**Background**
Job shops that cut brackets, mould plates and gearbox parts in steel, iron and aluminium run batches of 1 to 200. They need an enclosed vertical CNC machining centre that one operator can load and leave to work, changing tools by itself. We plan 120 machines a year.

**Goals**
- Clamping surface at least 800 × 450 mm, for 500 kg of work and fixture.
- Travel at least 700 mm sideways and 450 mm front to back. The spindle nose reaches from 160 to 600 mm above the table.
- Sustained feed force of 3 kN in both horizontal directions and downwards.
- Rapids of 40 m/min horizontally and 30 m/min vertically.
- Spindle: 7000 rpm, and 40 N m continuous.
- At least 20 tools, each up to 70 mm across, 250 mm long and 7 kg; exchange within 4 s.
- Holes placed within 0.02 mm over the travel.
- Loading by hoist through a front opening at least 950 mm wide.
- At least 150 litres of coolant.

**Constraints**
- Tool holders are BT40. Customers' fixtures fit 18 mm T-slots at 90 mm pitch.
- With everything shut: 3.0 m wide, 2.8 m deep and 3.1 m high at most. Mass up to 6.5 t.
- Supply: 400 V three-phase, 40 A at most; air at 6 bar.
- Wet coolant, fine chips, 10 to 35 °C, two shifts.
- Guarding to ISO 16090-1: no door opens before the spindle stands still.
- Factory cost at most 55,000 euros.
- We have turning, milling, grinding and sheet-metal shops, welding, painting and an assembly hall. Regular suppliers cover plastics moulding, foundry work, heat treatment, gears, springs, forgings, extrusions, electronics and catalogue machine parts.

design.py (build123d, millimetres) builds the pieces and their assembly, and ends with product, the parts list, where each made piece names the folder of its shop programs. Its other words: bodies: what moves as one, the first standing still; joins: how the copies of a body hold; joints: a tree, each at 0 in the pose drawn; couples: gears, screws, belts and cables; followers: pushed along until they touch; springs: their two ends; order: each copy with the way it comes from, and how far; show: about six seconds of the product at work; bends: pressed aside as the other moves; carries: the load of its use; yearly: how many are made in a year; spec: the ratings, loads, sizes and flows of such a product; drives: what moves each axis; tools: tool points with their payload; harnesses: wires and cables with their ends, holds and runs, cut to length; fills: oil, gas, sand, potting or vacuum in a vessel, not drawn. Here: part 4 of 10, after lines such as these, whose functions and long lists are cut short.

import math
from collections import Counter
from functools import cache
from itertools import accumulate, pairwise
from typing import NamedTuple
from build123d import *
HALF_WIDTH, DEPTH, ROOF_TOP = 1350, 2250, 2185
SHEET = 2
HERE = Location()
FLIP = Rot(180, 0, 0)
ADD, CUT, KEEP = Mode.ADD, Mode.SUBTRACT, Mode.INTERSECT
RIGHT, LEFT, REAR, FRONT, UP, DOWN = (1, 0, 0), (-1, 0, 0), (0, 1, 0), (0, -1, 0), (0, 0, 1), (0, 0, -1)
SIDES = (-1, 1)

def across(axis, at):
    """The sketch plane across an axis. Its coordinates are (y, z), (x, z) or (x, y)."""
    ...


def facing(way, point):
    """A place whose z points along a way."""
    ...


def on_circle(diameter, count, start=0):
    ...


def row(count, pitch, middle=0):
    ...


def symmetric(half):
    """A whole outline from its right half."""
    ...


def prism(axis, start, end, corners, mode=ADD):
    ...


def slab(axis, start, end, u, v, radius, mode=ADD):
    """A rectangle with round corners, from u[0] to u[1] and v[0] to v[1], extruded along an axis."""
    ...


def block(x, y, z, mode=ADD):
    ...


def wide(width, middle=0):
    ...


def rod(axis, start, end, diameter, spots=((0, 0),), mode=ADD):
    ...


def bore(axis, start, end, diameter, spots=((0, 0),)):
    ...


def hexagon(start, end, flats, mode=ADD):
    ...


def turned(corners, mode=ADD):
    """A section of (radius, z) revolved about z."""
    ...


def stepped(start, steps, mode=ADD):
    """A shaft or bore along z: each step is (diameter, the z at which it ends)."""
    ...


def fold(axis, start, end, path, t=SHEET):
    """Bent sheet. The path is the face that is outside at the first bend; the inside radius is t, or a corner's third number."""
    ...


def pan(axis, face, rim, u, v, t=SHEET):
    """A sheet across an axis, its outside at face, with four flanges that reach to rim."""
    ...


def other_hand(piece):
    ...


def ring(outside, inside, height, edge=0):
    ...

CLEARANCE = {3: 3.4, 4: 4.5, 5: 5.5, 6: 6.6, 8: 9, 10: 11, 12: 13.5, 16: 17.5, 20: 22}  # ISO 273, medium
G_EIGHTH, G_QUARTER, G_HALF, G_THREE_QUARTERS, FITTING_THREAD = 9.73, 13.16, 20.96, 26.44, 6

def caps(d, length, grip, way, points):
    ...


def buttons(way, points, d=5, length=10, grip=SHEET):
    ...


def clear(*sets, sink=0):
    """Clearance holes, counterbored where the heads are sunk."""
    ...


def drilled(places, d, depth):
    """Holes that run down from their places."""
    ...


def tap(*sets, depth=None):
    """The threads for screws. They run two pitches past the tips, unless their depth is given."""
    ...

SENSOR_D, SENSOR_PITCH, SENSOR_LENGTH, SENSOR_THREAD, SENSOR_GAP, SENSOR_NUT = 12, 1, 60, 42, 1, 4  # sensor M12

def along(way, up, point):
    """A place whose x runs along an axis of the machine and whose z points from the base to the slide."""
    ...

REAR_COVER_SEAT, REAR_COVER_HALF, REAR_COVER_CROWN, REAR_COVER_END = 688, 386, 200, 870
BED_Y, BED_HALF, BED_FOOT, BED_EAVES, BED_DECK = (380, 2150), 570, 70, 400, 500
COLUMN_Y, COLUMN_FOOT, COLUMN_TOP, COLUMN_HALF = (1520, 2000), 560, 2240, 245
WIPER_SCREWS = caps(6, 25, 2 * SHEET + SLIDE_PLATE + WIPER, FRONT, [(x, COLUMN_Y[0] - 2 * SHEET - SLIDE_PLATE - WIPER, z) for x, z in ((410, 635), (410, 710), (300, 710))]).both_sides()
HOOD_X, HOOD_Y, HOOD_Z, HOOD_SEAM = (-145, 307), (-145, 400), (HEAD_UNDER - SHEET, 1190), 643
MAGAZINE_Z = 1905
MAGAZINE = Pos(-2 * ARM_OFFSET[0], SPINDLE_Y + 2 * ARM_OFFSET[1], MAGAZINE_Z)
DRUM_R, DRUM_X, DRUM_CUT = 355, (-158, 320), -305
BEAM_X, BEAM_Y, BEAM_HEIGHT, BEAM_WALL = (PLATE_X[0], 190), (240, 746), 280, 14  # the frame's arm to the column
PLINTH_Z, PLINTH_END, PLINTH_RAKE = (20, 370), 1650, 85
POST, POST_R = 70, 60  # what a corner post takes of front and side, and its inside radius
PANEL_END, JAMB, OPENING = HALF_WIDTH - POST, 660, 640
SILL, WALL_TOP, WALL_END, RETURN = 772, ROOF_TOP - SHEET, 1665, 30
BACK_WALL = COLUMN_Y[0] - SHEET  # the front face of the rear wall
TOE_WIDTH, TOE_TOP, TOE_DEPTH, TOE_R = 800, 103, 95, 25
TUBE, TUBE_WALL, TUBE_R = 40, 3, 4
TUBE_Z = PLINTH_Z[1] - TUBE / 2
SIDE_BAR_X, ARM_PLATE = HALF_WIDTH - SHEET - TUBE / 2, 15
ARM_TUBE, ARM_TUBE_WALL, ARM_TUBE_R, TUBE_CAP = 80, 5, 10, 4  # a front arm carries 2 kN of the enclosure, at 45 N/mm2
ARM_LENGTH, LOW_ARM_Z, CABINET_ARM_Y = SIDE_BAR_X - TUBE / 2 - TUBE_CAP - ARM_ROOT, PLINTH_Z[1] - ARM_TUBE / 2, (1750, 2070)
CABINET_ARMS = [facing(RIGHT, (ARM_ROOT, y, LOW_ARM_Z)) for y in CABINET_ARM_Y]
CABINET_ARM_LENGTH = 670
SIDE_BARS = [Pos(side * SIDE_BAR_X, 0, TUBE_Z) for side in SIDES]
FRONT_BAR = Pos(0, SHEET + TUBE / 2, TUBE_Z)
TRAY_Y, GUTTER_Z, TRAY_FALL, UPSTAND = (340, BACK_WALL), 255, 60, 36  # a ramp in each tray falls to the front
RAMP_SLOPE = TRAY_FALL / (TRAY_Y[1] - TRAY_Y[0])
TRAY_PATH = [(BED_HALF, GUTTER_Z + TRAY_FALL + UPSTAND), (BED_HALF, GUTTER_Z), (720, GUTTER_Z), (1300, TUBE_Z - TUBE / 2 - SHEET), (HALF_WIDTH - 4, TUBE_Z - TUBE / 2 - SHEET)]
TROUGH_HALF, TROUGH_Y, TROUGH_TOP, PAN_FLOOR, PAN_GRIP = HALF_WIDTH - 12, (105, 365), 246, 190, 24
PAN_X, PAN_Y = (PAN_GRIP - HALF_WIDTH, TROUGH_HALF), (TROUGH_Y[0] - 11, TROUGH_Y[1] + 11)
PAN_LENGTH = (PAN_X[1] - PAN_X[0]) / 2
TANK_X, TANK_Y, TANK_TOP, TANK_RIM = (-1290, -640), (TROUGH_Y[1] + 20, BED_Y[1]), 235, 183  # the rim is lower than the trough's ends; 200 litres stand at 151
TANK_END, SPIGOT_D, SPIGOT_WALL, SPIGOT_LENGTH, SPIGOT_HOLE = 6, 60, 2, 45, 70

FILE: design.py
SPIGOT = facing(FRONT, (sum(TANK_X) / 2, TROUGH_Y[1], 86))
SIEVE, SCREEN_SLOT, SCREEN_SHEET, TANK_SCREEN_Y, SCREEN_PLAY = 3, 1.5, 1.5, 1682, 1
TANK_DRAIN, TANK_GLASS, FLOAT_SWITCH = (facing(REAR, (x, TANK_Y[1] + TANK_END, z)) for x, z in ((-1220, 58), (-1120, 151), (-720, 115)))
TANK_WHEEL, WHEEL_FORK = (34, 24), (32, 50, 3)
TANK_WHEELS = [Pos(x - side * (2 * SHEET + WHEEL_FORK[0] / 2), y, TUBE) for y in (800, 1850) for x, side in zip(TANK_X, SIDES)]
SKIDS = [Pos(side * sum(TANK_X) / 2, sum(TROUGH_Y) / 2, TUBE / 2) for side in (1, -1)]
TANK_LID_Y = (1700, TANK_Y[1])
COOLANT_PUMP, PUMP_PORT, STRAINER_END = Pos(-935, 1950, TANK_TOP + 6), facing(RIGHT, (95, 0, 35)), Pos(0, 0, 70)
BRANCH = COOLANT_PUMP * PUMP_PORT * STRAINER_END
BRANCH_FLATS, BRANCH_SPAN, BRANCH_END = 40, 64, Pos(0, 0, 45)
BRANCH_PORTS = [facing((side, 0, 0), (side * BRANCH_SPAN / 2, 0, 18)) for side in SIDES]
WASH_PIPE, WASH_BORE, WASH_BEND, WASH_STUB, WASH_OUT, WASH_REACH, WASH_PLUG = 10, 7, 20, 16, 30, 600, (8, 1)
WASH_JET, WASH_JETS, WASH_DIP = 3, row(5, 130, 300), 8  # the jets are twice the screen's slots, and dip on to the ramp
TRAY_SLOPE, WASH_INLET = (TRAY_PATH[3][1] - GUTTER_Z) / (TRAY_PATH[3][0] - TRAY_PATH[2][0]), (660, GUTTER_Z + TRAY_FALL + 26)
ELBOW_MOUTH = (0, 20, -WASH_STUB - 4)
WASH_ELBOWS = [facing(FRONT, (side * WASH_INLET[0], BACK_WALL + SHEET / 2, WASH_INLET[1])) * Rot(WASH_DIP, 0, 180) for side in SIDES]
WASH_PIPES = [place * Rot(0, 0, turn) for place, turn in zip(WASH_ELBOWS, (0, 180))]

ARM_PLATE_SCREWS = caps(12, 40, ARM_PLATE, UP, [(x, y, 0) for x in wide(112) for y in (-42, 10)])
PLINTH_SCREWS = buttons(FRONT, [(x, 0, 354) for x in row(6, 494)], 6, 12)
PLINTH_SIDE_SCREWS = buttons(RIGHT, [(HALF_WIDTH, y, 354) for y in row(3, 720, 860)]).both_sides()
TRAY_BED_SCREWS = buttons(RIGHT, [(BED_HALF + SHEET, y, round(GUTTER_Z + UPSTAND - 12 + RAMP_SLOPE * (y - TRAY_Y[0]))) for y in row(3, 400, 1000)], 6, 12).both_sides()
TRAY_BAR_SCREWS = buttons(DOWN, [(SIDE_BAR_X, y, TRAY_PATH[-1][1]) for y in wide(760, 930)], 6, 12).both_sides()
DRIP_SCREWS = buttons(REAR, [(x, 2 * SHEET + TUBE, TUBE_Z) for x in row(3, 1150)])
BED_DRIP_SCREWS = buttons(FRONT, [(x, BED_Y[0] - SHEET, 290) for x in wide(700)])
TANK_LID_SCREWS = buttons(LEFT, [(TANK_X[0] - 3, y, TANK_TOP - 15) for y in (1760, 2090)], grip=3).also(RIGHT, [(TANK_X[1] + 3, y, TANK_TOP - 15) for y in (1760, 2090)])
PUMP_SCREWS = caps(6, 20, 10, UP, [(*p, 10) for p in on_circle(160, 4, 45)])
TANK_SCREWS = caps(8, 16, TANK_END, REAR, [(30 - BED_HALF, TANK_Y[1] + TANK_END, 110)])


def tube(axis, start, end, size=TUBE, wall=TUBE_WALL, radius=TUBE_R):
    slab(axis, start, end, wide(size), wide(size), radius)
    slab(axis, start, end, wide(size - 2 * wall), wide(size - 2 * wall), radius - wall, CUT)


def make_front_bar():
    with BuildPart() as bar:
        tube("X", -PANEL_END, PANEL_END)
        tap(*[screws.within(FRONT_BAR) for screws in (PLINTH_SCREWS, DRIP_SCREWS, PANEL_FOOT_SCREWS, APRON_FOOT_SCREWS)])
    return bar.part


@cache
def make_right_side_bar():
    with BuildPart() as bar:
        tube("Y", POST, PLINTH_END - 12)
        tap(*[screws.within(SIDE_BARS[1]) for screws in (PLINTH_SIDE_SCREWS, TRAY_BAR_SCREWS, WALL_FOOT_SCREWS)])
    return bar.part


def make_left_side_bar():
    return other_hand(make_right_side_bar())


@cache
def make_frame_arm():
    with BuildPart() as arm:
        tube("Z", 0, ARM_LENGTH, ARM_TUBE, ARM_TUBE_WALL, ARM_TUBE_R)
    return arm.part


@cache
def make_cabinet_arm():
    with BuildPart() as arm:
        tube("Z", 0, CABINET_ARM_LENGTH, ARM_TUBE, ARM_TUBE_WALL, ARM_TUBE_R)
        tap(CABINET_FOOT_SCREWS.within(CABINET_ARMS[0]))
    return arm.part


@cache
def make_arm_plate():
    with BuildPart() as plate:
        slab("Z", -ARM_PLATE, 0, wide(150), (-62, 48), 6)
        clear(ARM_PLATE_SCREWS)
    return plate.part


@cache
def make_tube_cap():
    with BuildPart() as cap:
        slab("Z", 0, TUBE_CAP, wide(ARM_TUBE), wide(ARM_TUBE), ARM_TUBE_R)
    return cap.part


@cache
def make_corner_gusset():
    with BuildPart() as gusset:
        prism("Z", -6, 0, [(-70, -64), (64, -64, 60), (64, 70), (24, 70), (-70, -24)])
    return gusset.part


def make_plinth_front():
    with BuildPart() as plinth:
        fold("Z", *PLINTH_Z, [(-HALF_WIDTH, POST), (-HALF_WIDTH, 0, POST_R), (HALF_WIDTH, 0, POST_R), (HALF_WIDTH, POST)])
        slab("Y", 0, SHEET, wide(TOE_WIDTH), (-TOE_R, TOE_TOP), TOE_R, CUT)
        clear(PLINTH_SCREWS)
    return plinth.part


TOE_ARCH = [(TOE_WIDTH / 2 + SHEET, PLINTH_Z[0]), (TOE_WIDTH / 2 + SHEET, TOE_TOP + SHEET, TOE_R)]


def make_toe_liner():
    with BuildPart() as liner:
        fold("Y", SHEET, TOE_DEPTH, symmetric(TOE_ARCH))
    return liner.part


def make_toe_back():
    with BuildPart() as back:
        prism("Y", TOE_DEPTH, TOE_DEPTH + SHEET, symmetric(TOE_ARCH))
    return back.part


@cache
def make_plinth_right():
    with BuildPart() as plinth:
        fold("Y", POST, PLINTH_END, [(HALF_WIDTH, PLINTH_Z[1]), (HALF_WIDTH, PLINTH_Z[0]), (HALF_WIDTH - 20, PLINTH_Z[0])])
        prism("X", HALF_WIDTH - 20, HALF_WIDTH, [(PLINTH_END - PLINTH_RAKE, PLINTH_Z[0]), (PLINTH_END, PLINTH_Z[0]), (PLINTH_END, PLINTH_Z[1]), (PLINTH_END - PLINTH_RAKE, PLINTH_Z[0] + 10)], CUT)
        clear(PLINTH_SIDE_SCREWS)
    return plinth.part


def make_plinth_left():
    with BuildPart() as plinth:
        add(other_hand(make_plinth_right()))
        slab("X", -HALF_WIDTH, SHEET - HALF_WIDTH, (PAN_Y[0] - 5, PAN_Y[1] + 5), (PAN_FLOOR - 5, TROUGH_TOP + 7), 3, CUT)  # for the chip pan
    return plinth.part


@cache
def make_right_tray():
    with BuildPart() as tray:
        fold("Y", *TRAY_Y, TRAY_PATH)
        prism("X", BED_HALF, BED_HALF + SHEET, [(TRAY_Y[0], GUTTER_Z + UPSTAND), (TRAY_Y[1], TRAY_PATH[0][1]), (TRAY_Y[0], TRAY_PATH[0][1])], CUT)
        clear(TRAY_BED_SCREWS, TRAY_BAR_SCREWS)
    return tray.part


def make_left_tray():
    return other_hand(make_right_tray())


TRAY_RAMPS = [Pos(0, TRAY_Y[0], GUTTER_Z + SHEET) * Rot(math.degrees(math.atan(RAMP_SLOPE)), 0, 0) * Pos(0, 0, SHEET / 2) * Rot(0, turn, 0) for turn in (180, 0)]


@cache
def make_tray_ramp():  # welded tight all round
    inner, knee, length = BED_HALF + SHEET, TRAY_PATH[2][0] - 0.5, math.hypot(TRAY_Y[1] - TRAY_Y[0], TRAY_FALL)
    with BuildPart() as ramp:
        prism("Z", *wide(SHEET), [(inner + SHEET, 0), (knee, 0), (knee + TRAY_FALL / TRAY_SLOPE, length), (inner, length), (inner, SHEET / RAMP_SLOPE)])
    return ramp.part


TRAY_ENDS = [Pos(0, BACK_WALL + SHEET / 2, 0) * Rot(0, 0, turn) for turn in (180, 0)]


@cache
def make_tray_end():
    with BuildPart() as end:
        prism("Y", *wide(SHEET), [*TRAY_PATH[1:4], (TRAY_PATH[3][0], PLINTH_Z[1]), (BED_HALF, PLINTH_Z[1])])
        bore("Y", *wide(SHEET), WASH_PIPE + 0.5, [WASH_INLET])
    return end.part


WASH_PIPE_END = facing(RIGHT, (WASH_REACH, 0, WASH_OUT))


@cache
def make_wash_pipe():
    with BuildPart() as pipe:
        with BuildLine(Plane.XZ) as path:
            FilletPolyline((0, -WASH_STUB), (0, WASH_OUT), (WASH_REACH, WASH_OUT), radius=WASH_BEND)
        with BuildSketch(across("Z", -WASH_STUB)):
            Circle(WASH_PIPE / 2)
            Circle(WASH_BORE / 2, mode=CUT)
        sweep(path=path.line)
        bore("Z", WASH_OUT, WASH_OUT + WASH_PIPE, WASH_JET, [(x, 0) for x in WASH_JETS])
        drilled([WASH_PIPE_END], WASH_PLUG[0], 12)
    return pipe.part


@cache
def make_wash_elbow():
    _, mouth, corner = ELBOW_MOUTH
    with BuildPart() as elbow:
        rod("Z", corner - 9, -3, WASH_PIPE + 8)
        rod("Y", 0, mouth, WASH_PIPE + 6, [(0, corner)])
        stepped(corner - 5, [(WASH_BORE + 1, -WASH_STUB), (WASH_PIPE, 0)], CUT)
        bore("Y", 0, mouth, WASH_BORE, [(0, corner)])
    return elbow.part

def make_drip_sheet():
    with BuildPart() as sheet:
        fold("X", PAN_X[0] + 4, -PAN_X[0] - 4, [(SHEET + TUBE, PLINTH_Z[1] - 5), (SHEET + TUBE, 305), (TROUGH_Y[0] + 16, TROUGH_TOP + 8)])
        for side in SIDES:  # it passes under the gussets
            block((side * 1200, side * HALF_WIDTH), (0, POST), (322, PLINTH_Z[1]), CUT)
        clear(DRIP_SCREWS)
    return sheet.part


def make_bed_drip_strip():
    with BuildPart() as strip:
        fold("X", *wide(2 * BED_HALF - 4), [(BED_Y[0], 302), (BED_Y[0], 275), (TROUGH_Y[1] - 20, TROUGH_TOP + 8)])
        clear(BED_DRIP_SCREWS)
    return strip.part


def make_coolant_tank():
    with BuildPart() as tank:
        fold("Y", *TANK_Y, [(TANK_X[0], TANK_TOP), (TANK_X[0], TUBE), (TANK_X[1], TUBE), (TANK_X[1], TANK_TOP)])
        slab("X", *TANK_X, (0, TANK_SCREEN_Y - 22), (TANK_RIM, 2 * TANK_TOP), 10, CUT)
        block(TANK_X, wide(SCREEN_SHEET + SCREEN_PLAY, TANK_SCREEN_Y), (TANK_RIM, TANK_TOP), CUT)
        tap(TANK_LID_SCREWS)
    return tank.part


def end_plate(axis, span, top, t=SHEET):
    """It is welded tight all round to the end of a channel."""
    prism(axis, 0, t, [(span[0], top), (span[0], TUBE, 2 * SHEET), (span[1], TUBE, 2 * SHEET), (span[1], top)])


def make_tank_end():  # its ear is screwed to the bed
    x, _, z = TANK_SCREWS.places[0].position
    with BuildPart() as end:
        end_plate("Y", TANK_X, TANK_RIM, TANK_END)
        slab("Y", 0, TANK_END, (TANK_X[1] - 20, x + 20), wide(40, z), 8)
        bore("Y", 0, TANK_END, G_HALF, [(port.position.X, port.position.Z) for port in (TANK_DRAIN, TANK_GLASS, FLOAT_SWITCH)])  # G1/2 ports
        clear(TANK_SCREWS.within(Pos(0, TANK_Y[1], 0)))
    return end.part


def make_tank_front():
    with BuildPart() as front:
        end_plate("Y", TANK_X, TANK_RIM)
        bore("Y", 0, SHEET, SPIGOT_D - 2 * SPIGOT_WALL, [(SPIGOT.position.X, SPIGOT.position.Z)])
    return front.part


def make_tank_spigot():
    return ring(SPIGOT_D, SPIGOT_D - 2 * SPIGOT_WALL, SPIGOT_LENGTH)


def make_spigot_seal():  # its lip is stretched over the spigot
    with BuildPart() as seal:
        stepped(-4, [(SPIGOT_HOLE + 10, 0), (SPIGOT_HOLE, SHEET), (SPIGOT_HOLE + 1.6, SHEET + 4)])
        turned([(0, -4), (SPIGOT_D / 2 + 3, -4), (SPIGOT_D / 2 - 0.7, 0), (SPIGOT_D / 2 - 0.7, SHEET + 4), (0, SHEET + 4)], CUT)
    return seal.part


@cache
def make_tank_wheel():
    (d, tread), (width, length, gauge) = TANK_WHEEL, WHEEL_FORK
    axle = [(0, d / 2 - TUBE)]
    with BuildPart() as wheel:
        fold("Y", *wide(length), symmetric([(width / 2, 8 - TUBE), (width / 2, 0)]), gauge)
        rod("X", *wide(width), 8, axle)
        rod("X", *wide(tread), d, axle)
    return wheel.part


def make_float_switch():
    with BuildPart() as switch:
        stepped(-85, [(16, -35), (8, -10), (G_HALF, 0), (SENSOR_D, 24)])
        hexagon(0, 8, 27)
    return switch.part


def make_line_strainer():
    length = STRAINER_END.position.Z
    with BuildPart() as strainer:
        stepped(-2 * FITTING_THREAD, [(G_THREE_QUARTERS, 0), (36, length)])
        with Locations(Pos(0, 0, 22) * Rot(0, -55, 0)):  # the leg with the mesh
            Cylinder(14, 50, align=(Align.CENTER, Align.CENTER, Align.MIN))
        bore("Z", -2 * FITTING_THREAD, length, 18)
        drilled([STRAINER_END], G_THREE_QUARTERS, 16)
    return strainer.part


def make_tank_screen():  # its ears stand in slits of the tank's walls; it lifts out behind the back wall
    half, ear = (TANK_X[1] - TANK_X[0] - SCREEN_PLAY) / 2 - SHEET, TANK_RIM + SCREEN_PLAY
    with BuildPart() as screen:
        prism("Y", *wide(SCREEN_SHEET), symmetric([(half, TUBE + SHEET, 3), (half, ear), (half + 12, ear, 3), (half + 12, TANK_TOP, 3)]))
        with Locations((0, 0, 110)), GridLocations(8, 1, 74, 1):
            Box(SCREEN_SLOT, 2 * SHEET, 110, mode=CUT)
    return screen.part


def trough_channel(start, end):
    front, back = TROUGH_Y
    fold("X", start, end, [(front, TROUGH_TOP), (front, TUBE), (back, TUBE), (back, TROUGH_TOP)])


def make_chip_trough():
    with BuildPart() as trough:
        trough_channel(0, TROUGH_HALF)
    return trough.part


def make_trough_drain():  # the trough's left half, which opens into the tank
    with BuildPart() as trough:
        trough_channel(-TROUGH_HALF, 0)
        drilled([SPIGOT * FLIP], SPIGOT_HOLE, SHEET)
    return trough.part


@cache
def make_trough_end():  # the pan passes over it
    with BuildPart() as end:
        end_plate("X", TROUGH_Y, PAN_FLOOR - 2)
    return end.part


@cache
def make_chip_pan():  # two are welded end to end
    front, back, half = TROUGH_Y[0] + 2 * SHEET, TROUGH_Y[1] - 2 * SHEET, PAN_LENGTH / 2
    with BuildPart() as tray:
        fold("X", *wide(PAN_LENGTH - 4 * SHEET), [(y, z + SHEET) for y, z in (
            (PAN_Y[0], TROUGH_TOP), (front + SHEET, TROUGH_TOP), (front + SHEET, PAN_FLOOR), (back - SHEET, PAN_FLOOR), (back - SHEET, TROUGH_TOP), (PAN_Y[1], TROUGH_TOP))])
        fold("Y", front + 2 * SHEET, back - 2 * SHEET, [(-half, TROUGH_TOP), (-half, PAN_FLOOR), (half, PAN_FLOOR), (half, TROUGH_TOP)])
        with Locations((0, sum(TROUGH_Y) / 2, PAN_FLOOR)), GridLocations(40, 110, 32, 2):
            Box(SIEVE, 90, 2 * SHEET, mode=CUT)
    return tray.part


def make_pan_grip():
    with BuildPart() as grip:
        fold("Y", *wide(160, sum(TROUGH_Y) / 2), [(PAN_X[0], TROUGH_TOP - 22), (PAN_X[0], TROUGH_TOP), (-HALF_WIDTH, TROUGH_TOP), (-HALF_WIDTH, TROUGH_TOP - 18)])
    return grip.part


@cache
def make_tank_skid():
    with BuildPart() as skid:
        tube("X", *wide(600))
    return skid.part


def make_tank_lid():
    with BuildPart() as lid:
        fold("Y", *TANK_LID_Y, [(TANK_X[0] - 3, TANK_TOP - 30), (TANK_X[0] - 3, TANK_TOP + 6), (TANK_X[1] + 3, TANK_TOP + 6), (TANK_X[1] + 3, TANK_TOP - 30)], 3)
        bore("Z", TANK_TOP, TANK_TOP + 6, 135, [(COOLANT_PUMP.position.X, COOLANT_PUMP.position.Y)])
        clear(TANK_LID_SCREWS)
        tap(PUMP_SCREWS.at(COOLANT_PUMP))
    return lid.part


def make_coolant_pump():
    with BuildPart() as pump:
        stepped(-180, [(128, -110), (70, 0), (180, 10), (100, 60), (140, 250), (130, 290)])
        rod("X", 0, PUMP_PORT.position.X, 38, [(0, PUMP_PORT.position.Z)])
        drilled([PUMP_PORT], G_THREE_QUARTERS, 20)  # G3/4 port
        slab("Y", 60, 110, wide(80), (130, 210), 6)  # terminal box
        clear(PUMP_SCREWS)
    return pump.part


def make_pump_branch():
    length = BRANCH_END.position.Z
    with BuildPart() as branch:
        slab("Z", 0, length, wide(BRANCH_FLATS), wide(BRANCH_FLATS), 6)
        rod("Z", -2 * FITTING_THREAD, 0, G_THREE_QUARTERS)
        rod("X", *wide(BRANCH_SPAN), WASH_PIPE + 8, [(0, BRANCH_PORTS[0].position.Z)])
        bore("Z", -2 * FITTING_THREAD, length, 18)
        bore("X", *wide(BRANCH_SPAN), WASH_BORE, [(0, BRANCH_PORTS[0].position.Z)])
        drilled([BRANCH_END], G_HALF, FITTING_THREAD + 3)
    return branch.part


# ---------------------------------------------------------------- walls and roof
PANEL_DEPTH, APRON_Y, SCREW_IN = 60, 20, 19  # screws stand this far in from a panel's face
WALL_LINE = HALF_WIDTH - SCREW_IN
BACK_SEAM, BACK_EDGE = 956, 212
HATCH_X, HATCH_Z, RECESS_Z, RECESS_DEPTH = (-872, -255), (900, 1396), (1477, 2110), 26
SIDE_DOOR_Y, SIDE_DOOR_Z = (455, 1257), (835, 1865)
SIDE_WINDOW_Y, SIDE_WINDOW_HEIGHT = (630, 1100), 660
PIVOT_IN, PIVOT_EDGE, DOOR_GAP = 16, 20, 4  # a swing door's pivot lies behind the wall's face and inside the opening's edge
SIDE_DOOR_SIZE = (SIDE_DOOR_Y[1] - SIDE_DOOR_Y[0], SIDE_DOOR_Z[1] - SIDE_DOOR_Z[0])
SIDE_DOORS = [Pos(side * (HALF_WIDTH - PIVOT_IN), SIDE_DOOR_Y[1] - PIVOT_EDGE, sum(SIDE_DOOR_Z) / 2) * Rot(0, turn, 0) for side, turn in ((-1, 180), (1, 0))]
LEFT_RAIL_Y, RIGHT_RAIL_Y, RAIL_Z, RAIL_BAR, RAIL_LIP = 632, 705, (2100, 2142), 12, 4
ROOF_BEAM, ROOF_BEAM_Y, BEAM_END, CARRIER_END = 3, (RIGHT_RAIL_Y + RAIL_BAR, 752), PANEL_END - 5, -38
TOOL_SLOT_X, TOOL_SLOT_Y = -945, wide(460, MAGAZINE.position.Y)
TRACK_FLOOR, TRACK_TOP, TRACK_Y = 684, 720, 150
AIR_OUTLET = facing(FRONT, (1237, 0, 400))

PANEL_FOOT_SCREWS = buttons(UP, [(x, SCREW_IN, PLINTH_Z[1] + SHEET) for x in row(3, 220, 960)]).both_sides()
APRON_FOOT_SCREWS = buttons(UP, [(x, 33, PLINTH_Z[1] + SHEET) for x in (-590, -430, 430, 590)])
APRON_SIDE_SCREWS = buttons(LEFT, [(OPENING - SHEET, 40, z) for z in (450, 640)]).both_sides()
WALL_FOOT_SCREWS = buttons(UP, [(WALL_LINE, y, PLINTH_Z[1] + SHEET) for y in row(3, 630, 820)]).both_sides()
WALL_SEAM_SCREWS = buttons(DOWN, [(WALL_LINE, y, SILL - SHEET) for y in row(3, 630, 820)]).both_sides()
POST_HEIGHTS = (470, 900, 1500, 2080)
POST_FRONT_SCREWS = buttons(LEFT, [(PANEL_END - SHEET, SCREW_IN, z) for z in POST_HEIGHTS]).both_sides()
POST_SIDE_SCREWS = buttons(REAR, [(WALL_LINE, POST + SHEET, z) for z in POST_HEIGHTS]).both_sides()
CORNER_SCREWS = buttons(REAR, [(WALL_LINE + 2, WALL_END, z) for z in POST_HEIGHTS]).both_sides()
BACK_SEAM_SCREWS = buttons(RIGHT, [(BACK_SEAM + SHEET, BACK_WALL + SCREW_IN, z) for z in POST_HEIGHTS]).both_sides()
WALL_COLUMN_SCREWS = buttons(FRONT, [(x, BACK_WALL, z) for x, z in ((470, 700), (300, 830), (228, 2150))]).both_sides()
HATCH_SCREWS = buttons(REAR, [(x, COLUMN_Y[0] + 4, z) for x in (-860, -520) for z in (HATCH_Z[0] - 8, HATCH_Z[1] + 8)], length=8, grip=4)
ROOF_SCREWS = buttons(UP, [(WALL_LINE, y, ROOF_TOP) for y in row(4, 460, 860)] + [(x, SCREW_IN, ROOF_TOP) for x in (740, 1200)]).both_sides()
BEAM_SCREWS = buttons(UP, [(x, 738, ROOF_TOP) for x in (400, 1200)]).both_sides()
BEAM_SEAT, BEAM_SEATS = 6, [Pos(side * (HALF_WIDTH - SHEET), sum(ROOF_BEAM_Y) / 2 + 2, RAIL_Z[0]) * Rot(0, 0, turn) for side, turn in zip(SIDES, (180, 0))]
BEAM_SEAT_SCREWS = buttons(UP, [(x, 0, ROOF_BEAM) for x in (-135, -85)], 6, 12, ROOF_BEAM)
TOOL_HOOD_SCREWS = buttons(UP, [(x, y, ROOF_TOP + SHEET) for x in (-910, -710) for y in wide(510, MAGAZINE.position.Y)])
TRACK_SCREWS = buttons(REAR, [(x, PANEL_DEPTH + 4, 735) for x in (668, 1255)], grip=4).both_sides()


@cache
def make_right_post():
    with BuildPart() as post:
        fold("Z", PLINTH_Z[1], WALL_TOP, [(PANEL_END, RETURN), (PANEL_END, 0), (HALF_WIDTH, 0, POST_R), (HALF_WIDTH, POST), (HALF_WIDTH - RETURN, POST)])
        tap(POST_FRONT_SCREWS, POST_SIDE_SCREWS)
    return post.part


def make_left_post():
    return other_hand(make_right_post())


@cache
def front_panel():
    front = [(PANEL_END, 0), (JAMB, 0), (OPENING, JAMB - OPENING)]
    with BuildPart() as panel:
        fold("Z", PLINTH_Z[1] + 2 * SHEET, WALL_TOP - 2 * SHEET, [(PANEL_END, PANEL_DEPTH - 2 * SHEET), *front, (OPENING, PANEL_DEPTH - 2 * SHEET)])
        fold("Z", TRACK_FLOOR, SILL, [(PANEL_END - 40, PANEL_DEPTH), (PANEL_END, PANEL_DEPTH), *front, (OPENING, PANEL_DEPTH), (OPENING + 42, PANEL_DEPTH)])  # tabs for the door track
        fold("X", JAMB + SHEET, PANEL_END - 2 * SHEET, [(RETURN, PLINTH_Z[1]), (0, PLINTH_Z[1]), (0, WALL_TOP), (RETURN, WALL_TOP)])
        clear(PANEL_FOOT_SCREWS, POST_FRONT_SCREWS)
        tap(APRON_SIDE_SCREWS, ROOF_SCREWS, TRACK_SCREWS)
    return panel.part


def make_left_front_panel():
    return other_hand(front_panel())


def make_right_front_panel():
    with BuildPart() as panel:
        add(front_panel())
        bore("Y", 0, SHEET, G_QUARTER, [(AIR_OUTLET.position.X, AIR_OUTLET.position.Z)])
        device_holes(GROMMETS[0], diameter=GROMMET)  # the console's cables
        clear(CONSOLE_HOOD_SCREWS.at(CONSOLE), CONSOLE_BRACKET_SCREWS.at(CONSOLE))
    return panel.part


def make_apron():
    with BuildPart() as apron:
        pan("Y", APRON_Y, APRON_Y + 34, wide(2 * OPENING), (PLINTH_Z[1], SILL))
        clear(APRON_FOOT_SCREWS, APRON_SIDE_SCREWS)
    return apron.part


@cache
def make_right_lower_wall():
    with BuildPart() as wall:
        pan("X", HALF_WIDTH, HALF_WIDTH - RETURN, (POST, WALL_END), (PLINTH_Z[1], SILL))
        clear(WALL_FOOT_SCREWS, WALL_SEAM_SCREWS, POST_SIDE_SCREWS, CORNER_SCREWS)
    return wall.part


def make_left_lower_wall():
    return other_hand(make_right_lower_wall())


def pivot_screws(size):
    """Their shanks are the pins that a swing door turns on."""
    return caps(8, 16, SHEET, UP, [(0, 0, size[1] / 2 + SHEET)]).also(DOWN, [(0, 0, -size[1] / 2 - SHEET)])


def pivot_nuts(size):
    return [turn * Pos(0, 0, size[1] / 2 - DOOR_GAP) for turn in (HERE, FLIP)]


def doorway(size):
    """The opening for a swing door. The origin is on the door's pivot, at half height, and x points out of the wall."""
    block((PIVOT_IN - SHEET, PIVOT_IN), (PIVOT_EDGE - size[0], PIVOT_EDGE), wide(size[1]), CUT)


def door_surround(size):
    """It lines three sides of a doorway from behind, and carries the pivots."""
    front, back, z = PIVOT_EDGE - size[0], PIVOT_EDGE + SHEET, wide(size[1] + 2 * SHEET)
    with BuildPart() as surround:
        fold("X", PIVOT_IN - RETURN, PIVOT_IN - SHEET, [(front, z[0]), (back, z[0]), (back, z[1]), (front, z[1])])
        clear(pivot_screws(size))
    return surround.part


def door_jamb(size):
    """It lines the fourth side; the door shuts on its lip."""
    front = PIVOT_EDGE - size[0]
    with BuildPart() as jamb:
        fold("Z", *wide(size[1] - 1), [(PIVOT_IN - SHEET, front - SHEET), (DOOR_RIM - SHEET, front - SHEET), (DOOR_RIM - SHEET, front + 14)])
    return jamb.part


@cache
def make_side_door_surround():
    return door_surround(SIDE_DOOR_SIZE)


@cache
def make_side_door_jamb():
    return door_jamb(SIDE_DOOR_SIZE)


@cache
def make_right_upper_wall():
    """Its origin is the side door's."""
    _, y, z = SIDE_DOORS[1].position
    with BuildPart() as wall:
        pan("X", PIVOT_IN, PIVOT_IN - RETURN, (POST - y, WALL_END - y), (SILL - z, WALL_TOP - z))
        doorway(SIDE_DOOR_SIZE)
        clear(POST_SIDE_SCREWS.within(SIDE_DOORS[1]), CORNER_SCREWS.within(SIDE_DOORS[1]))
        tap(WALL_SEAM_SCREWS.within(SIDE_DOORS[1]), ROOF_SCREWS.within(SIDE_DOORS[1]))
    return wall.part


def make_left_upper_wall():
    return other_hand(make_right_upper_wall())


@cache
def back_corner():
    side = HALF_WIDTH - RETURN - SHEET
    with BuildPart() as corner:
        fold("Z", PLINTH_Z[1] + 2 * SHEET, WALL_TOP - 2 * SHEET, [(BACK_SEAM, BACK_WALL + RETURN), (BACK_SEAM, BACK_WALL), (side, BACK_WALL), (side, WALL_END - 2 * SHEET), (HALF_WIDTH - 5, WALL_END - 2 * SHEET)])
        clear(BACK_SEAM_SCREWS)
        tap(CORNER_SCREWS)
    return corner.part


def make_right_back_corner():
    with BuildPart() as corner:
        add(back_corner())
        gland_holes()
        device_holes(GROMMETS[1], diameter=GROMMET)  # the air line
    return corner.part


def make_left_back_corner():
    return other_hand(back_corner())


@cache
def back_wall():
    with BuildPart() as wall:
        fold("Z", PLINTH_Z[1], WALL_TOP, [(BACK_EDGE, BACK_WALL), (BACK_SEAM, BACK_WALL), (BACK_SEAM, BACK_WALL + RETURN)])
        prism("Y", BACK_WALL, COLUMN_Y[0], [(0, PLINTH_Z[1]), (BED_HALF + 2, PLINTH_Z[1]), (BED_HALF + 2, BED_EAVES + 2), (420, BED_DECK + 3), (REAR_COVER_HALF + 4, BED_DECK + 3),
                                            (REAR_COVER_HALF + 4, REAR_COVER_SEAT + 7), (0, REAR_COVER_SEAT + 7)], CUT)  # round the bed and the rear way cover
        clear(WALL_COLUMN_SCREWS, WIPER_SCREWS)
        tap(BACK_SEAM_SCREWS)
    return wall.part


def make_right_back_wall():
    with BuildPart() as wall:
        add(back_wall())
        gland_holes()
    return wall.part


def make_left_back_wall():
    with BuildPart() as wall:
        add(other_hand(back_wall()))
        slab("Y", BACK_WALL, COLUMN_Y[0], HATCH_X, HATCH_Z, 3, CUT)
        slab("Y", BACK_WALL, COLUMN_Y[0], (HATCH_X[0], 0), RECESS_Z, 3, CUT)
        tap(HATCH_SCREWS)
    return wall.part


def make_back_hatch():
    with BuildPart() as hatch:
        slab("Y", BACK_WALL, COLUMN_Y[0], (HATCH_X[0] + 2, HATCH_X[1] - 2), (HATCH_Z[0] + 2, HATCH_Z[1] - 4), 3)
    return hatch.part


def make_hatch_frame():  # spot-welded behind the hatch
    x, z = (HATCH_X[0] - 20, -480), (HATCH_Z[0] - 26, HATCH_Z[1] + 26)
    with BuildPart() as frame:
        slab("Y", COLUMN_Y[0], COLUMN_Y[0] + HATCH_SCREWS.grip, x, z, 5)
        slab("Y", COLUMN_Y[0], COLUMN_Y[0] + HATCH_SCREWS.grip, (x[0] + 60, x[1] - 60), (z[0] + 60, z[1] - 60), 10, CUT)
        clear(HATCH_SCREWS)
    return frame.part


def make_changer_recess():
    back = COLUMN_Y[0] + RECESS_DEPTH
    with BuildPart() as recess:
        fold("X", HATCH_X[0] - 40, -COLUMN_HALF - 4, [(COLUMN_Y[0], RECESS_Z[0] - 30), (COLUMN_Y[0], RECESS_Z[0]), (back, RECESS_Z[0]), (back, RECESS_Z[1]), (COLUMN_Y[0], RECESS_Z[1]), (COLUMN_Y[0], RECESS_Z[1] + 30)])
        slab("Y", back, back + SHEET, (MAGAZINE.position.X + BEAM_X[0] - 3, 0), wide(BEAM_HEIGHT + 6, MAGAZINE_Z), 10, CUT)
    return recess.part


def roof(inner_edge):
    """The right half of the roof, with its edge toward the head."""
    lip = (PANEL_DEPTH + 4, LEFT_RAIL_Y - 22)
    with BuildPart() as sheet:
        prism("Z", WALL_TOP, ROOF_TOP, [(JAMB + 2 * SHEET, 0), (HALF_WIDTH, 0, POST_R + SHEET), (HALF_WIDTH, WALL_END), (BACK_SEAM, WALL_END), (BACK_SEAM, COLUMN_Y[0]), *inner_edge, (JAMB + 2 * SHEET, ROOF_BEAM_Y[0])])
        fold("Y", *lip, [(JAMB + 40, ROOF_TOP), (JAMB, ROOF_TOP), (JAMB, DOOR_TOP + 8)])
        clear(ROOF_SCREWS, BEAM_SCREWS, LOCK_SCREWS.at(DOOR_LOCKS[1]))
    return sheet.part


def make_right_roof():
    edge = HOOD_X[1] + 18
    with BuildPart() as sheet:
        add(roof([(edge + 2 * SHEET, COLUMN_Y[0]), (edge + 2 * SHEET, ROOF_BEAM_Y[0])]))
        fold("Y", ROOF_BEAM_Y[1] + 4, BACK_WALL - 4, [(edge + 40, ROOF_TOP), (edge, ROOF_TOP), (edge, ROOF_TOP - 25)])  # it stiffens the free edge
        tap(LAMP_SCREWS.at(LAMP))
    return sheet.part


def make_left_roof():
    edge, column = 15 - HOOD_X[0], COLUMN_HALF + 10
    with BuildPart() as sheet:
        add(other_hand(roof([(column, COLUMN_Y[0]), (column, TOOL_SLOT_Y[1]), (-TOOL_SLOT_X, TOOL_SLOT_Y[1]), (-TOOL_SLOT_X, TOOL_SLOT_Y[0]), (edge, TOOL_SLOT_Y[0]), (edge, ROOF_BEAM_Y[0])])))
        tap(TOOL_HOOD_SCREWS)
    return sheet.part


def make_tool_hood():  # over the topmost tools
    y = MAGAZINE.position.Y
    with BuildPart() as hood:
        fold("X", TOOL_SLOT_X, MAGAZINE.position.X + DRUM_X[0] - 4, [(y - 268, ROOF_TOP), (y - 240, ROOF_TOP), (y, ROOF_TOP + 130, 420), (y + 240, ROOF_TOP), (y + 268, ROOF_TOP)])
        clear(TOOL_HOOD_SCREWS)
    return hood.part


def roof_channel(x, y, t, inset=0):
    z = (RAIL_Z[0] + inset, WALL_TOP - inset)
    fold("X", *x, [(y[1], z[0]), (y[0], z[0]), (y[0], z[1]), (y[1], z[1])], t)


def make_roof_beam():
    with BuildPart() as beam:
        roof_channel((-BEAM_END, BEAM_END), ROOF_BEAM_Y, ROOF_BEAM)
        tap(BEAM_SCREWS)
        clear(BEAM_SEAT_SCREWS.at(*BEAM_SEATS))
        tie_slots(*BEAM_TIES)
    return beam.part


@cache
def make_beam_seat():  # welded to a side wall; the roof beam's end is screwed down on it
    with BuildPart() as seat:
        fold("Y", *wide(60), [(-150, -BEAM_SEAT), (0, -BEAM_SEAT), (0, 70)], BEAM_SEAT)
        tap(BEAM_SEAT_SCREWS)
    return seat.part


def make_rail_carrier():
    with BuildPart() as carrier:
        roof_channel((-BEAM_END, CARRIER_END), (LEFT_RAIL_Y + RAIL_BAR, ROOF_BEAM_Y[0]), SHEET, 2 * ROOF_BEAM)
    return carrier.part


DOOR_RAILS = [Pos(-BEAM_END, LEFT_RAIL_Y, RAIL_Z[0]), Pos(CARRIER_END + 6, RIGHT_RAIL_Y, RAIL_Z[0])]


@cache
def make_door_rail():
    height = RAIL_Z[1] - RAIL_Z[0]
    with BuildPart() as rail:
        prism("X", 0, BEAM_END + CARRIER_END, [(0, 0), (RAIL_BAR, 0), (RAIL_BAR, height - 10), (RAIL_LIP, height - 10), (RAIL_LIP, height), (0, height)])
    return rail.part


def make_door_track():
    with BuildPart() as track:
        fold("X", -PANEL_END, PANEL_END, [(PANEL_DEPTH, 750), (PANEL_DEPTH, TRACK_FLOOR - 4), (TRACK_Y + 2, TRACK_FLOOR - 4), (TRACK_Y + 2, TRACK_TOP)], 4)
        bore("Z", TRACK_FLOOR - 4, TRACK_FLOOR, 25, [(x, 100) for x in row(6, 400)])  # drains
        clear(TRACK_SCREWS)
    return track.part


# ---------------------------------------------------------------- sliding doors; x runs from a door's leading edge
DOOR_Y, DOOR_WIDTH, DOOR_FOOT, DOOR_BAND, DOOR_TOP, STILE_DEPTH, TOP_DEPTH = 110, 680, 715, 2032, 2135, 95, 65
DOOR_SHUT, DOOR_OPEN, RIGHT_DOOR_AT = 6, 558, 540  # an open door stops 12 early, so that over 25 stay between handle and jamb when its buffer gives
LEFT_DOOR, RIGHT_DOOR = Pos(-DOOR_OPEN, 0, 0), Pos(RIGHT_DOOR_AT, 0, 0)
DOOR_WINDOW, PANE, PANE_LAP, PANE_PITCH, WINDOW_FRAME = (460, 1050), 6, 28, 350, 5
DOOR_WINDOWS = [door * facing(REAR, (side * DOOR_WIDTH / 2, DOOR_Y + SHEET, 1425)) for side, door in zip(SIDES, (LEFT_DOOR, RIGHT_DOOR))]
BOW_SPAN, BOW_BAR, BOW_REACH, BOW_D = 620, 430, 85, 28
BOW_HANDLES = [door * facing(FRONT, (side * 35, DOOR_Y, 1390)) for side, door in zip(SIDES, (LEFT_DOOR, RIGHT_DOOR))]
BOW_SCREWS = buttons(DOWN, [(0, y, -SHEET) for y in wide(BOW_SPAN)], 6, 12)
WHEEL_R, WHEEL_OUT = 13, 12  # a door roller's tread, and its middle from the sheet that carries it
DOOR_ROLLERS = [door * facing(REAR, (side * x, y - WHEEL_OUT, z + WHEEL_R))
                for side, door, rail in zip(SIDES, (LEFT_DOOR, RIGHT_DOOR), (LEFT_RAIL_Y, RIGHT_RAIL_Y))
                for y, z in ((TRACK_Y, TRACK_TOP), (rail + RAIL_LIP / 2, RAIL_Z[1])) for x in (150, 610)]
ROLLER_NUTS = [place * Pos(0, 0, -SHEET) * FLIP for place in DOOR_ROLLERS]
STOP_D, STOP_LENGTH, STOP_BLOCK, LUG_LENGTH, LUG_WALL = 25, 20, (10, 30), 56, 4  # a door's lug strikes its buffers end on
DOOR_LUGS = [door * Pos(side * (DOOR_WIDTH - SHEET - LUG_LENGTH / 2), 0, 0) for side, door in zip(SIDES, (LEFT_DOOR, RIGHT_DOOR))]
DOOR_STOPS = [facing((side * way, 0, 0), (side * (x + DOOR_WIDTH - SHEET - way * STOP_LENGTH), DOOR_Y + 8, TRACK_FLOOR + STOP_BLOCK[1] / 2))
              for side in SIDES for x, way in ((DOOR_SHUT - LUG_LENGTH, 1), (DOOR_OPEN, -1))]
DOOR_BUMPERS = [facing(RIGHT, (0, 140, z)) for z in (815, 1625)]
DOOR_CATCH = facing(RIGHT, (0, 160, 1465))
DOOR_HOOKS = [door * Pos(side * 380, rail, DOOR_TOP) for side, door, rail in zip(SIDES, (LEFT_DOOR, RIGHT_DOOR), (LEFT_RAIL_Y, RIGHT_RAIL_Y))]
DOOR_HOOK_SCREWS = buttons(UP, [(x, -32, 0) for x in wide(440)])
TONGUE_HEIGHT, TONGUE_Z = 28, 856
JAMB_STRIPS = [Pos(side * (OPENING + 1.5 * SHEET), 0, 0) for side in SIDES]


def pane_screws(size):
    count = 1 + math.ceil(size[1] / PANE_PITCH)
    spots = [(x, y) for x in wide(size[0] + PANE_LAP) for y in row(count, (size[1] + PANE_LAP) / (count - 1))]
    return buttons(UP, [(*p, WINDOW_FRAME + PANE) for p in spots], grip=PANE)


def window_frame(size):
    with BuildPart() as frame:
        slab("Z", 0, WINDOW_FRAME, wide(size[0] + 2 * PANE_LAP), wide(size[1] + 2 * PANE_LAP), 10)
        slab("Z", 0, WINDOW_FRAME, wide(size[0]), wide(size[1]), 15, CUT)
        tap(pane_screws(size))
    return frame.part


def window_pane(size):
    with BuildPart() as pane:
        slab("Z", WINDOW_FRAME, WINDOW_FRAME + PANE, wide(size[0] + 2 * PANE_LAP), wide(size[1] + 2 * PANE_LAP), 10)
        clear(pane_screws(size))
    return pane.part


@cache
def make_door_window_frame():
    return window_frame(DOOR_WINDOW)


@cache
def make_door_pane():
    return window_pane(DOOR_WINDOW)


def roller_holes(rollers):
    with Locations(*[RIGHT_DOOR.inverse() * place for place in rollers]):
        Cylinder(CLEARANCE[8] / 2, 2 * SHEET, mode=CUT)


@cache
def make_right_door_leaf():
    hem, shelf = TRACK_Y - WHEEL_OUT, DOOR_FOOT + 32
    with BuildPart() as leaf:
        fold("Z", shelf + 2 * SHEET, DOOR_BAND, [(0, DOOR_Y), (DOOR_WIDTH, DOOR_Y), (DOOR_WIDTH, hem)])
        fold("X", 34, DOOR_WIDTH - 2 * SHEET, [(DOOR_Y, shelf + 20), (DOOR_Y, shelf), (hem - SHEET, shelf), (hem - SHEET, DOOR_FOOT + 5)])  # the rollers' flange
        slab("Y", DOOR_Y, DOOR_Y + SHEET, wide(DOOR_WINDOW[0], DOOR_WIDTH / 2), wide(DOOR_WINDOW[1], DOOR_WINDOWS[1].position.Z), 15, CUT)
        roller_holes(DOOR_ROLLERS[4:6])
        clear(BOW_SCREWS.at(BOW_HANDLES[1]).within(RIGHT_DOOR))
    return leaf.part


def make_left_door_leaf():
    return other_hand(make_right_door_leaf())


@cache
def make_door_lug():  # a channel, welded by its back to the rollers' flange
    with BuildPart() as lug:
        fold("Z", TRACK_FLOOR + 4, DOOR_FOOT + 29, symmetric([(LUG_LENGTH / 2, DOOR_Y - 4), (LUG_LENGTH / 2, TRACK_Y - WHEEL_OUT - SHEET)]), LUG_WALL)
    return lug.part


@cache
def make_stop_block():  # welded into the track
    with BuildPart() as stop:
        block(wide(STOP_BLOCK[1]), wide(STOP_BLOCK[1]), (-STOP_BLOCK[0], 0))
        bore("Z", -STOP_BLOCK[0], 0, 6)
    return stop.part


@cache
def make_right_door_stile():
    with BuildPart() as stile:
        fold("Z", DOOR_FOOT + 15, DOOR_TOP - TOP_DEPTH, [(22, DOOR_Y + SHEET), (0, DOOR_Y + SHEET), (0, DOOR_Y + STILE_DEPTH), (22, DOOR_Y + STILE_DEPTH)])
    return stile.part


def make_left_door_stile():
    with BuildPart() as stile:
        add(other_hand(make_right_door_stile()))
        bore("X", -SHEET, 0, 4, [(p.position.Y, p.position.Z) for p in (*DOOR_BUMPERS, DOOR_CATCH)])
    return stile.part


def door_top(rail):
    back = rail + RAIL_LIP / 2 - WHEEL_OUT
    with BuildPart() as top:
        fold("X", 2 * SHEET, DOOR_WIDTH - 2 * SHEET, [(DOOR_Y, DOOR_BAND), (DOOR_Y, DOOR_TOP), (back - 2 * SHEET, DOOR_TOP)])
        fold("Y", DOOR_Y + 2 * SHEET, back - 2 * SHEET, [(0, DOOR_TOP - TOP_DEPTH), (0, DOOR_TOP), (DOOR_WIDTH, DOOR_TOP), (DOOR_WIDTH, DOOR_TOP - TOP_DEPTH)])
        fold("X", 125, 635, [(back - 20, DOOR_TOP - SHEET), (back, DOOR_TOP - SHEET), (back, RAIL_Z[1] + 28)])  # the rollers' flange
        roller_holes([Pos(0, rail - RIGHT_RAIL_Y, 0) * place for place in DOOR_ROLLERS[6:]])
        bore("X", 0, SHEET, 12, [(395, DOOR_TOP - 28)])
        clear(DOOR_HOOK_SCREWS.at(Pos(0, rail - RIGHT_RAIL_Y, 0) * DOOR_HOOKS[1]).within(RIGHT_DOOR))
        clear(ACTUATOR_SCREWS.at(ACTUATORS[1]).within(RIGHT_DOOR))
    return top.part


@cache
def make_door_hook():  # it runs under the rail, so that the door can't be lifted off
    under = RAIL_Z[0] - DOOR_TOP - 0.2
    with BuildPart() as hook:
        fold("X", *wide(480), [(-46, -SHEET), (-14, -SHEET), (-14, under), (RAIL_BAR - 2, under)], 3)
        tap(DOOR_HOOK_SCREWS)
    return hook.part


def make_door_tongue():  # it slips behind the other door and keeps the two in line
    y = DOOR_Y + STILE_DEPTH
    with BuildPart() as tongue:
        fold("Z", *wide(TONGUE_HEIGHT, TONGUE_Z), [(-22, y), (4, y), (40, y + 6)], 3)
    return tongue.part


def make_door_lap():  # it covers the joint of the shut doors from behind
    y = DOOR_Y + STILE_DEPTH
    with BuildPart() as lap:
        fold("Z", DOOR_FOOT + 15, DOOR_TOP - TOP_DEPTH, [(52, y), (0, y), (-2 * DOOR_SHUT - 14, y + 5)])
        slab("Y", y - 1, y + 10, (-40, 32), wide(TONGUE_HEIGHT + 6, TONGUE_Z), 3, CUT)
    return lap.part


@cache
def make_jamb_strip():  # it closes the room between a front panel and its door
    with BuildPart() as strip:
        slab("X", *wide(SHEET), (RETURN, DOOR_Y - 3), (SILL + 3, WALL_TOP - 6), 3)
    return strip.part


def make_right_door_top():
    return door_top(RIGHT_RAIL_Y)


def make_left_door_top():
    return other_hand(door_top(LEFT_RAIL_Y))


def handle(corners, radius, diameter, screws):
    """A round bar bent in the plane x = 0, with its ends cut off at z = 0."""
    with BuildPart() as bar:
        with BuildLine(Plane.YZ) as path:
            FilletPolyline(*corners, radius=radius)
        with BuildSketch(Plane(path.line @ 0, z_dir=path.line % 0)):
            Circle(diameter / 2)
        sweep(path=path.line)
        split(bisect_by=Plane.XY)
        tap(screws)
    return bar.part


@cache
def make_bow_handle():
    overrun = (BOW_SPAN - BOW_BAR) / 8
    return handle(symmetric([(BOW_SPAN / 2 + overrun, -BOW_REACH / 4), (BOW_BAR / 2, BOW_REACH)]), 120, BOW_D, BOW_SCREWS)


@cache
def make_door_roller():
    groove = wide(RAIL_LIP + 0.4, WHEEL_OUT)
    with BuildPart() as roller:
        stepped(-11, [(8, 0), (14, WHEEL_OUT - 6), (2 * WHEEL_R + 8, groove[0]), (2 * WHEEL_R - 0.1, groove[1]), (2 * WHEEL_R + 8, WHEEL_OUT + 6)])
    return roller.part


@cache
def make_bumper(diameter, height, stud):
    with BuildPart() as bumper:
        turned([(0, -8), (stud / 2, -8), (stud / 2, 0), (diameter / 2, 0), (diameter / 2, height, 2), (0, height)])
    return bumper.part


def make_door_catch():
    with BuildPart() as catch:
        slab("Z", 0, 3, wide(44), wide(36), 4)
        stepped(-8, [(4, 0), (20, 2 * DOOR_SHUT - 0.5)])
    return catch.part


# ---------------------------------------------------------------- swing doors; origins as for a doorway
DOOR_FACE, DOOR_RIM = PIVOT_IN - 4, PIVOT_IN - RETURN + 1
SWING = 113  # until the door's face meets the edge of its opening
SEAL_WIDTH, SEAL_SQUEEZE = 10, 1.5
SIDE_WINDOW = (SIDE_WINDOW_Y[1] - SIDE_WINDOW_Y[0], SIDE_WINDOW_HEIGHT)
SIDE_WINDOW_AT = facing(LEFT, (DOOR_FACE - SHEET, sum(SIDE_WINDOW_Y) / 2 - SIDE_DOORS[1].position.Y, 0))
LATCH_IN, DEVICE_HOLE, DEVICE_THREAD = 50, 22.3, 22  # 22 hole, IEC 60947-5-1


def latch_place(size):
    return facing(RIGHT, (DOOR_FACE, PIVOT_EDGE - size[0] + LATCH_IN, 0))


def device_holes(*places, diameter=DEVICE_HOLE):
    with Locations(*places):
        Cylinder(diameter / 2, 8, mode=CUT)


def behind(thickness):
    """Where the nut of a panel device sits."""
    return Pos(0, 0, -thickness) * FLIP


def door_rim(size):
    return (PIVOT_EDGE - size[0] + DOOR_GAP, PIVOT_EDGE - DOOR_GAP - 2), wide(size[1] - 2 * DOOR_GAP - 0.2)


def swing_door(size):
    pan("X", DOOR_FACE, DOOR_RIM, *door_rim(size))
    bore("Z", *wide(size[1]), 8.2)
    device_holes(latch_place(size))


@cache
def make_door_seal(size):  # sponge rubber round a swing door's rim, squeezed by a quarter; its moulded corners fill the door's
    y, z = door_rim(size)
    with BuildPart() as seal:
        block(wide(SEAL_WIDTH), (PIVOT_EDGE - size[0] - SEAL_SQUEEZE, PIVOT_EDGE + SEAL_SQUEEZE + 0.5), wide(size[1] + 2 * SEAL_SQUEEZE))
        rod("Z", *wide(size[1] + 2 * SEAL_SQUEEZE), 22)  # eyes round the pivots
        bore("Z", *wide(size[1] + 2 * SEAL_SQUEEZE), 15.5)
        block((DOOR_RIM, DOOR_FACE), y, z, CUT)
        for u, v in key_grid((y[0] + SHEET, y[1] - SHEET), (z[0] + SHEET, z[1] - SHEET)):
            block((-SEAL_WIDTH / 2, DOOR_FACE), wide(2 * SHEET, u), wide(2 * SHEET, v))
    return seal.part


@cache
def make_side_door():
    with BuildPart() as door:
        swing_door(SIDE_DOOR_SIZE)
        slab("X", DOOR_FACE - SHEET, DOOR_FACE, wide(SIDE_WINDOW[0], SIDE_WINDOW_AT.position.Y), wide(SIDE_WINDOW[1]), 15, CUT)
    return door.part


@cache
def make_side_window_frame():
    return window_frame(SIDE_WINDOW)


@cache
def make_side_pane():
    return window_pane(SIDE_WINDOW)


@cache
def make_latch_case():
    with BuildPart() as case:
        slab("Z", 0, 3, wide(36), wide(106), 6)
        rod("Z", -24, 0, DEVICE_THREAD)
        bore("Z", -24, 3, 12.1)
    return case.part


@cache
def make_latch_tongue():
    grip = DOOR_RIM - SHEET - DOOR_FACE - 0.2
    with BuildPart() as tongue:
        rod("Z", grip, 3, 12)
        slab("Z", grip - 4, grip, (-LATCH_IN, 10), wide(20), 6)
        block(wide(2), wide(8), (-3, 3), CUT)
    return tongue.part


# ---------------------------------------------------------------- door interlocks
# A solenoid lock under the roof holds each sliding door shut until the spindle stands; its slot runs right through the head, for either hand.
LOCK, LOCK_X, LOCK_Y, LOCK_HEAD, BLADE = (40, 190, 40), JAMB + 40, 270, 16, (16, 3)
DOOR_LOCKS = [Pos(side * LOCK_X, LOCK_Y, WALL_TOP) for side in SIDES]
ACTUATORS = [door * Pos(side * (LOCK_X - DOOR_SHUT), LOCK_Y, DOOR_TOP) * Rot(0, 0, turn) for side, door, turn in zip(SIDES, (LEFT_DOOR, RIGHT_DOOR), (180, 0))]
LOCK_SCREWS = buttons(UP, [(0, y, SHEET) for y in (30, 160)])
ACTUATOR_SCREWS = buttons(DOWN, [(x, 0, -SHEET) for x in (-40, -64)], length=8)
# The same lock stands head down on a plate at each side door's jamb, and takes a blade that is welded into the door.
LOCK_PLATE, SIDE_LOCK_IN, SIDE_LOCK_RISE = 4, 40, 150
SIDE_LOCKS = [door * along(RIGHT, FRONT, (-SIDE_LOCK_IN, PIVOT_EDGE - SIDE_DOOR_SIZE[0] - SHEET, side * SIDE_LOCK_RISE)) * Rot(0, 0, turn) for side, door, turn in zip(SIDES, SIDE_DOORS, (180, 0))]
LOCK_PLATES = [lock * Pos(0, 0, LOCK_PLATE / 2) * Rot(0, turn, 0) for lock, turn in zip(SIDE_LOCKS, (180, 0))]
LOCK_BLADES = [lock * Pos(0, 0, -LOCK[2] / 2 - 0.6) * Rot(0, 0, turn) for lock, turn in zip(SIDE_LOCKS, (180, 0))]  # off the slot's middle, since it leaves on an arc
SIDE_LOCK_SCREWS = LOCK_SCREWS.at(Pos(0, 0, LOCK_PLATE - SHEET))._replace(grip=LOCK_PLATE)

@cache
def make_door_lock():
    width, length, depth = LOCK
    with BuildPart() as lock:
        slab("Z", -depth, 0, wide(width), (-LOCK_HEAD, length - LOCK_HEAD), 3)
        block(wide(width), wide(BLADE[0] + 3), wide(BLADE[1] + 2, -depth / 2), CUT)
        rod("Y", length - LOCK_HEAD, length, SENSOR_D, [(0, -depth / 2)])  # M12 male
        tap(LOCK_SCREWS)
    return lock.part


@cache
def make_lock_actuator():
    top, bend = WALL_TOP - DOOR_TOP - (LOCK[2] - BLADE[1]) / 2, LOCK[0] / 2 + 9
    with BuildPart() as actuator:
        fold("Y", *wide(BLADE[0]), [(-30, 0), (bend, 0), (bend, top), (-8, top)], BLADE[1])
        slab("Z", 0, 6, (-74, -28), wide(BLADE[0] + 4), 3)
        block(wide(8), wide(8), (top - BLADE[1], top), CUT)  # the eye for the bolt
        tap(ACTUATOR_SCREWS)
    return actuator.part
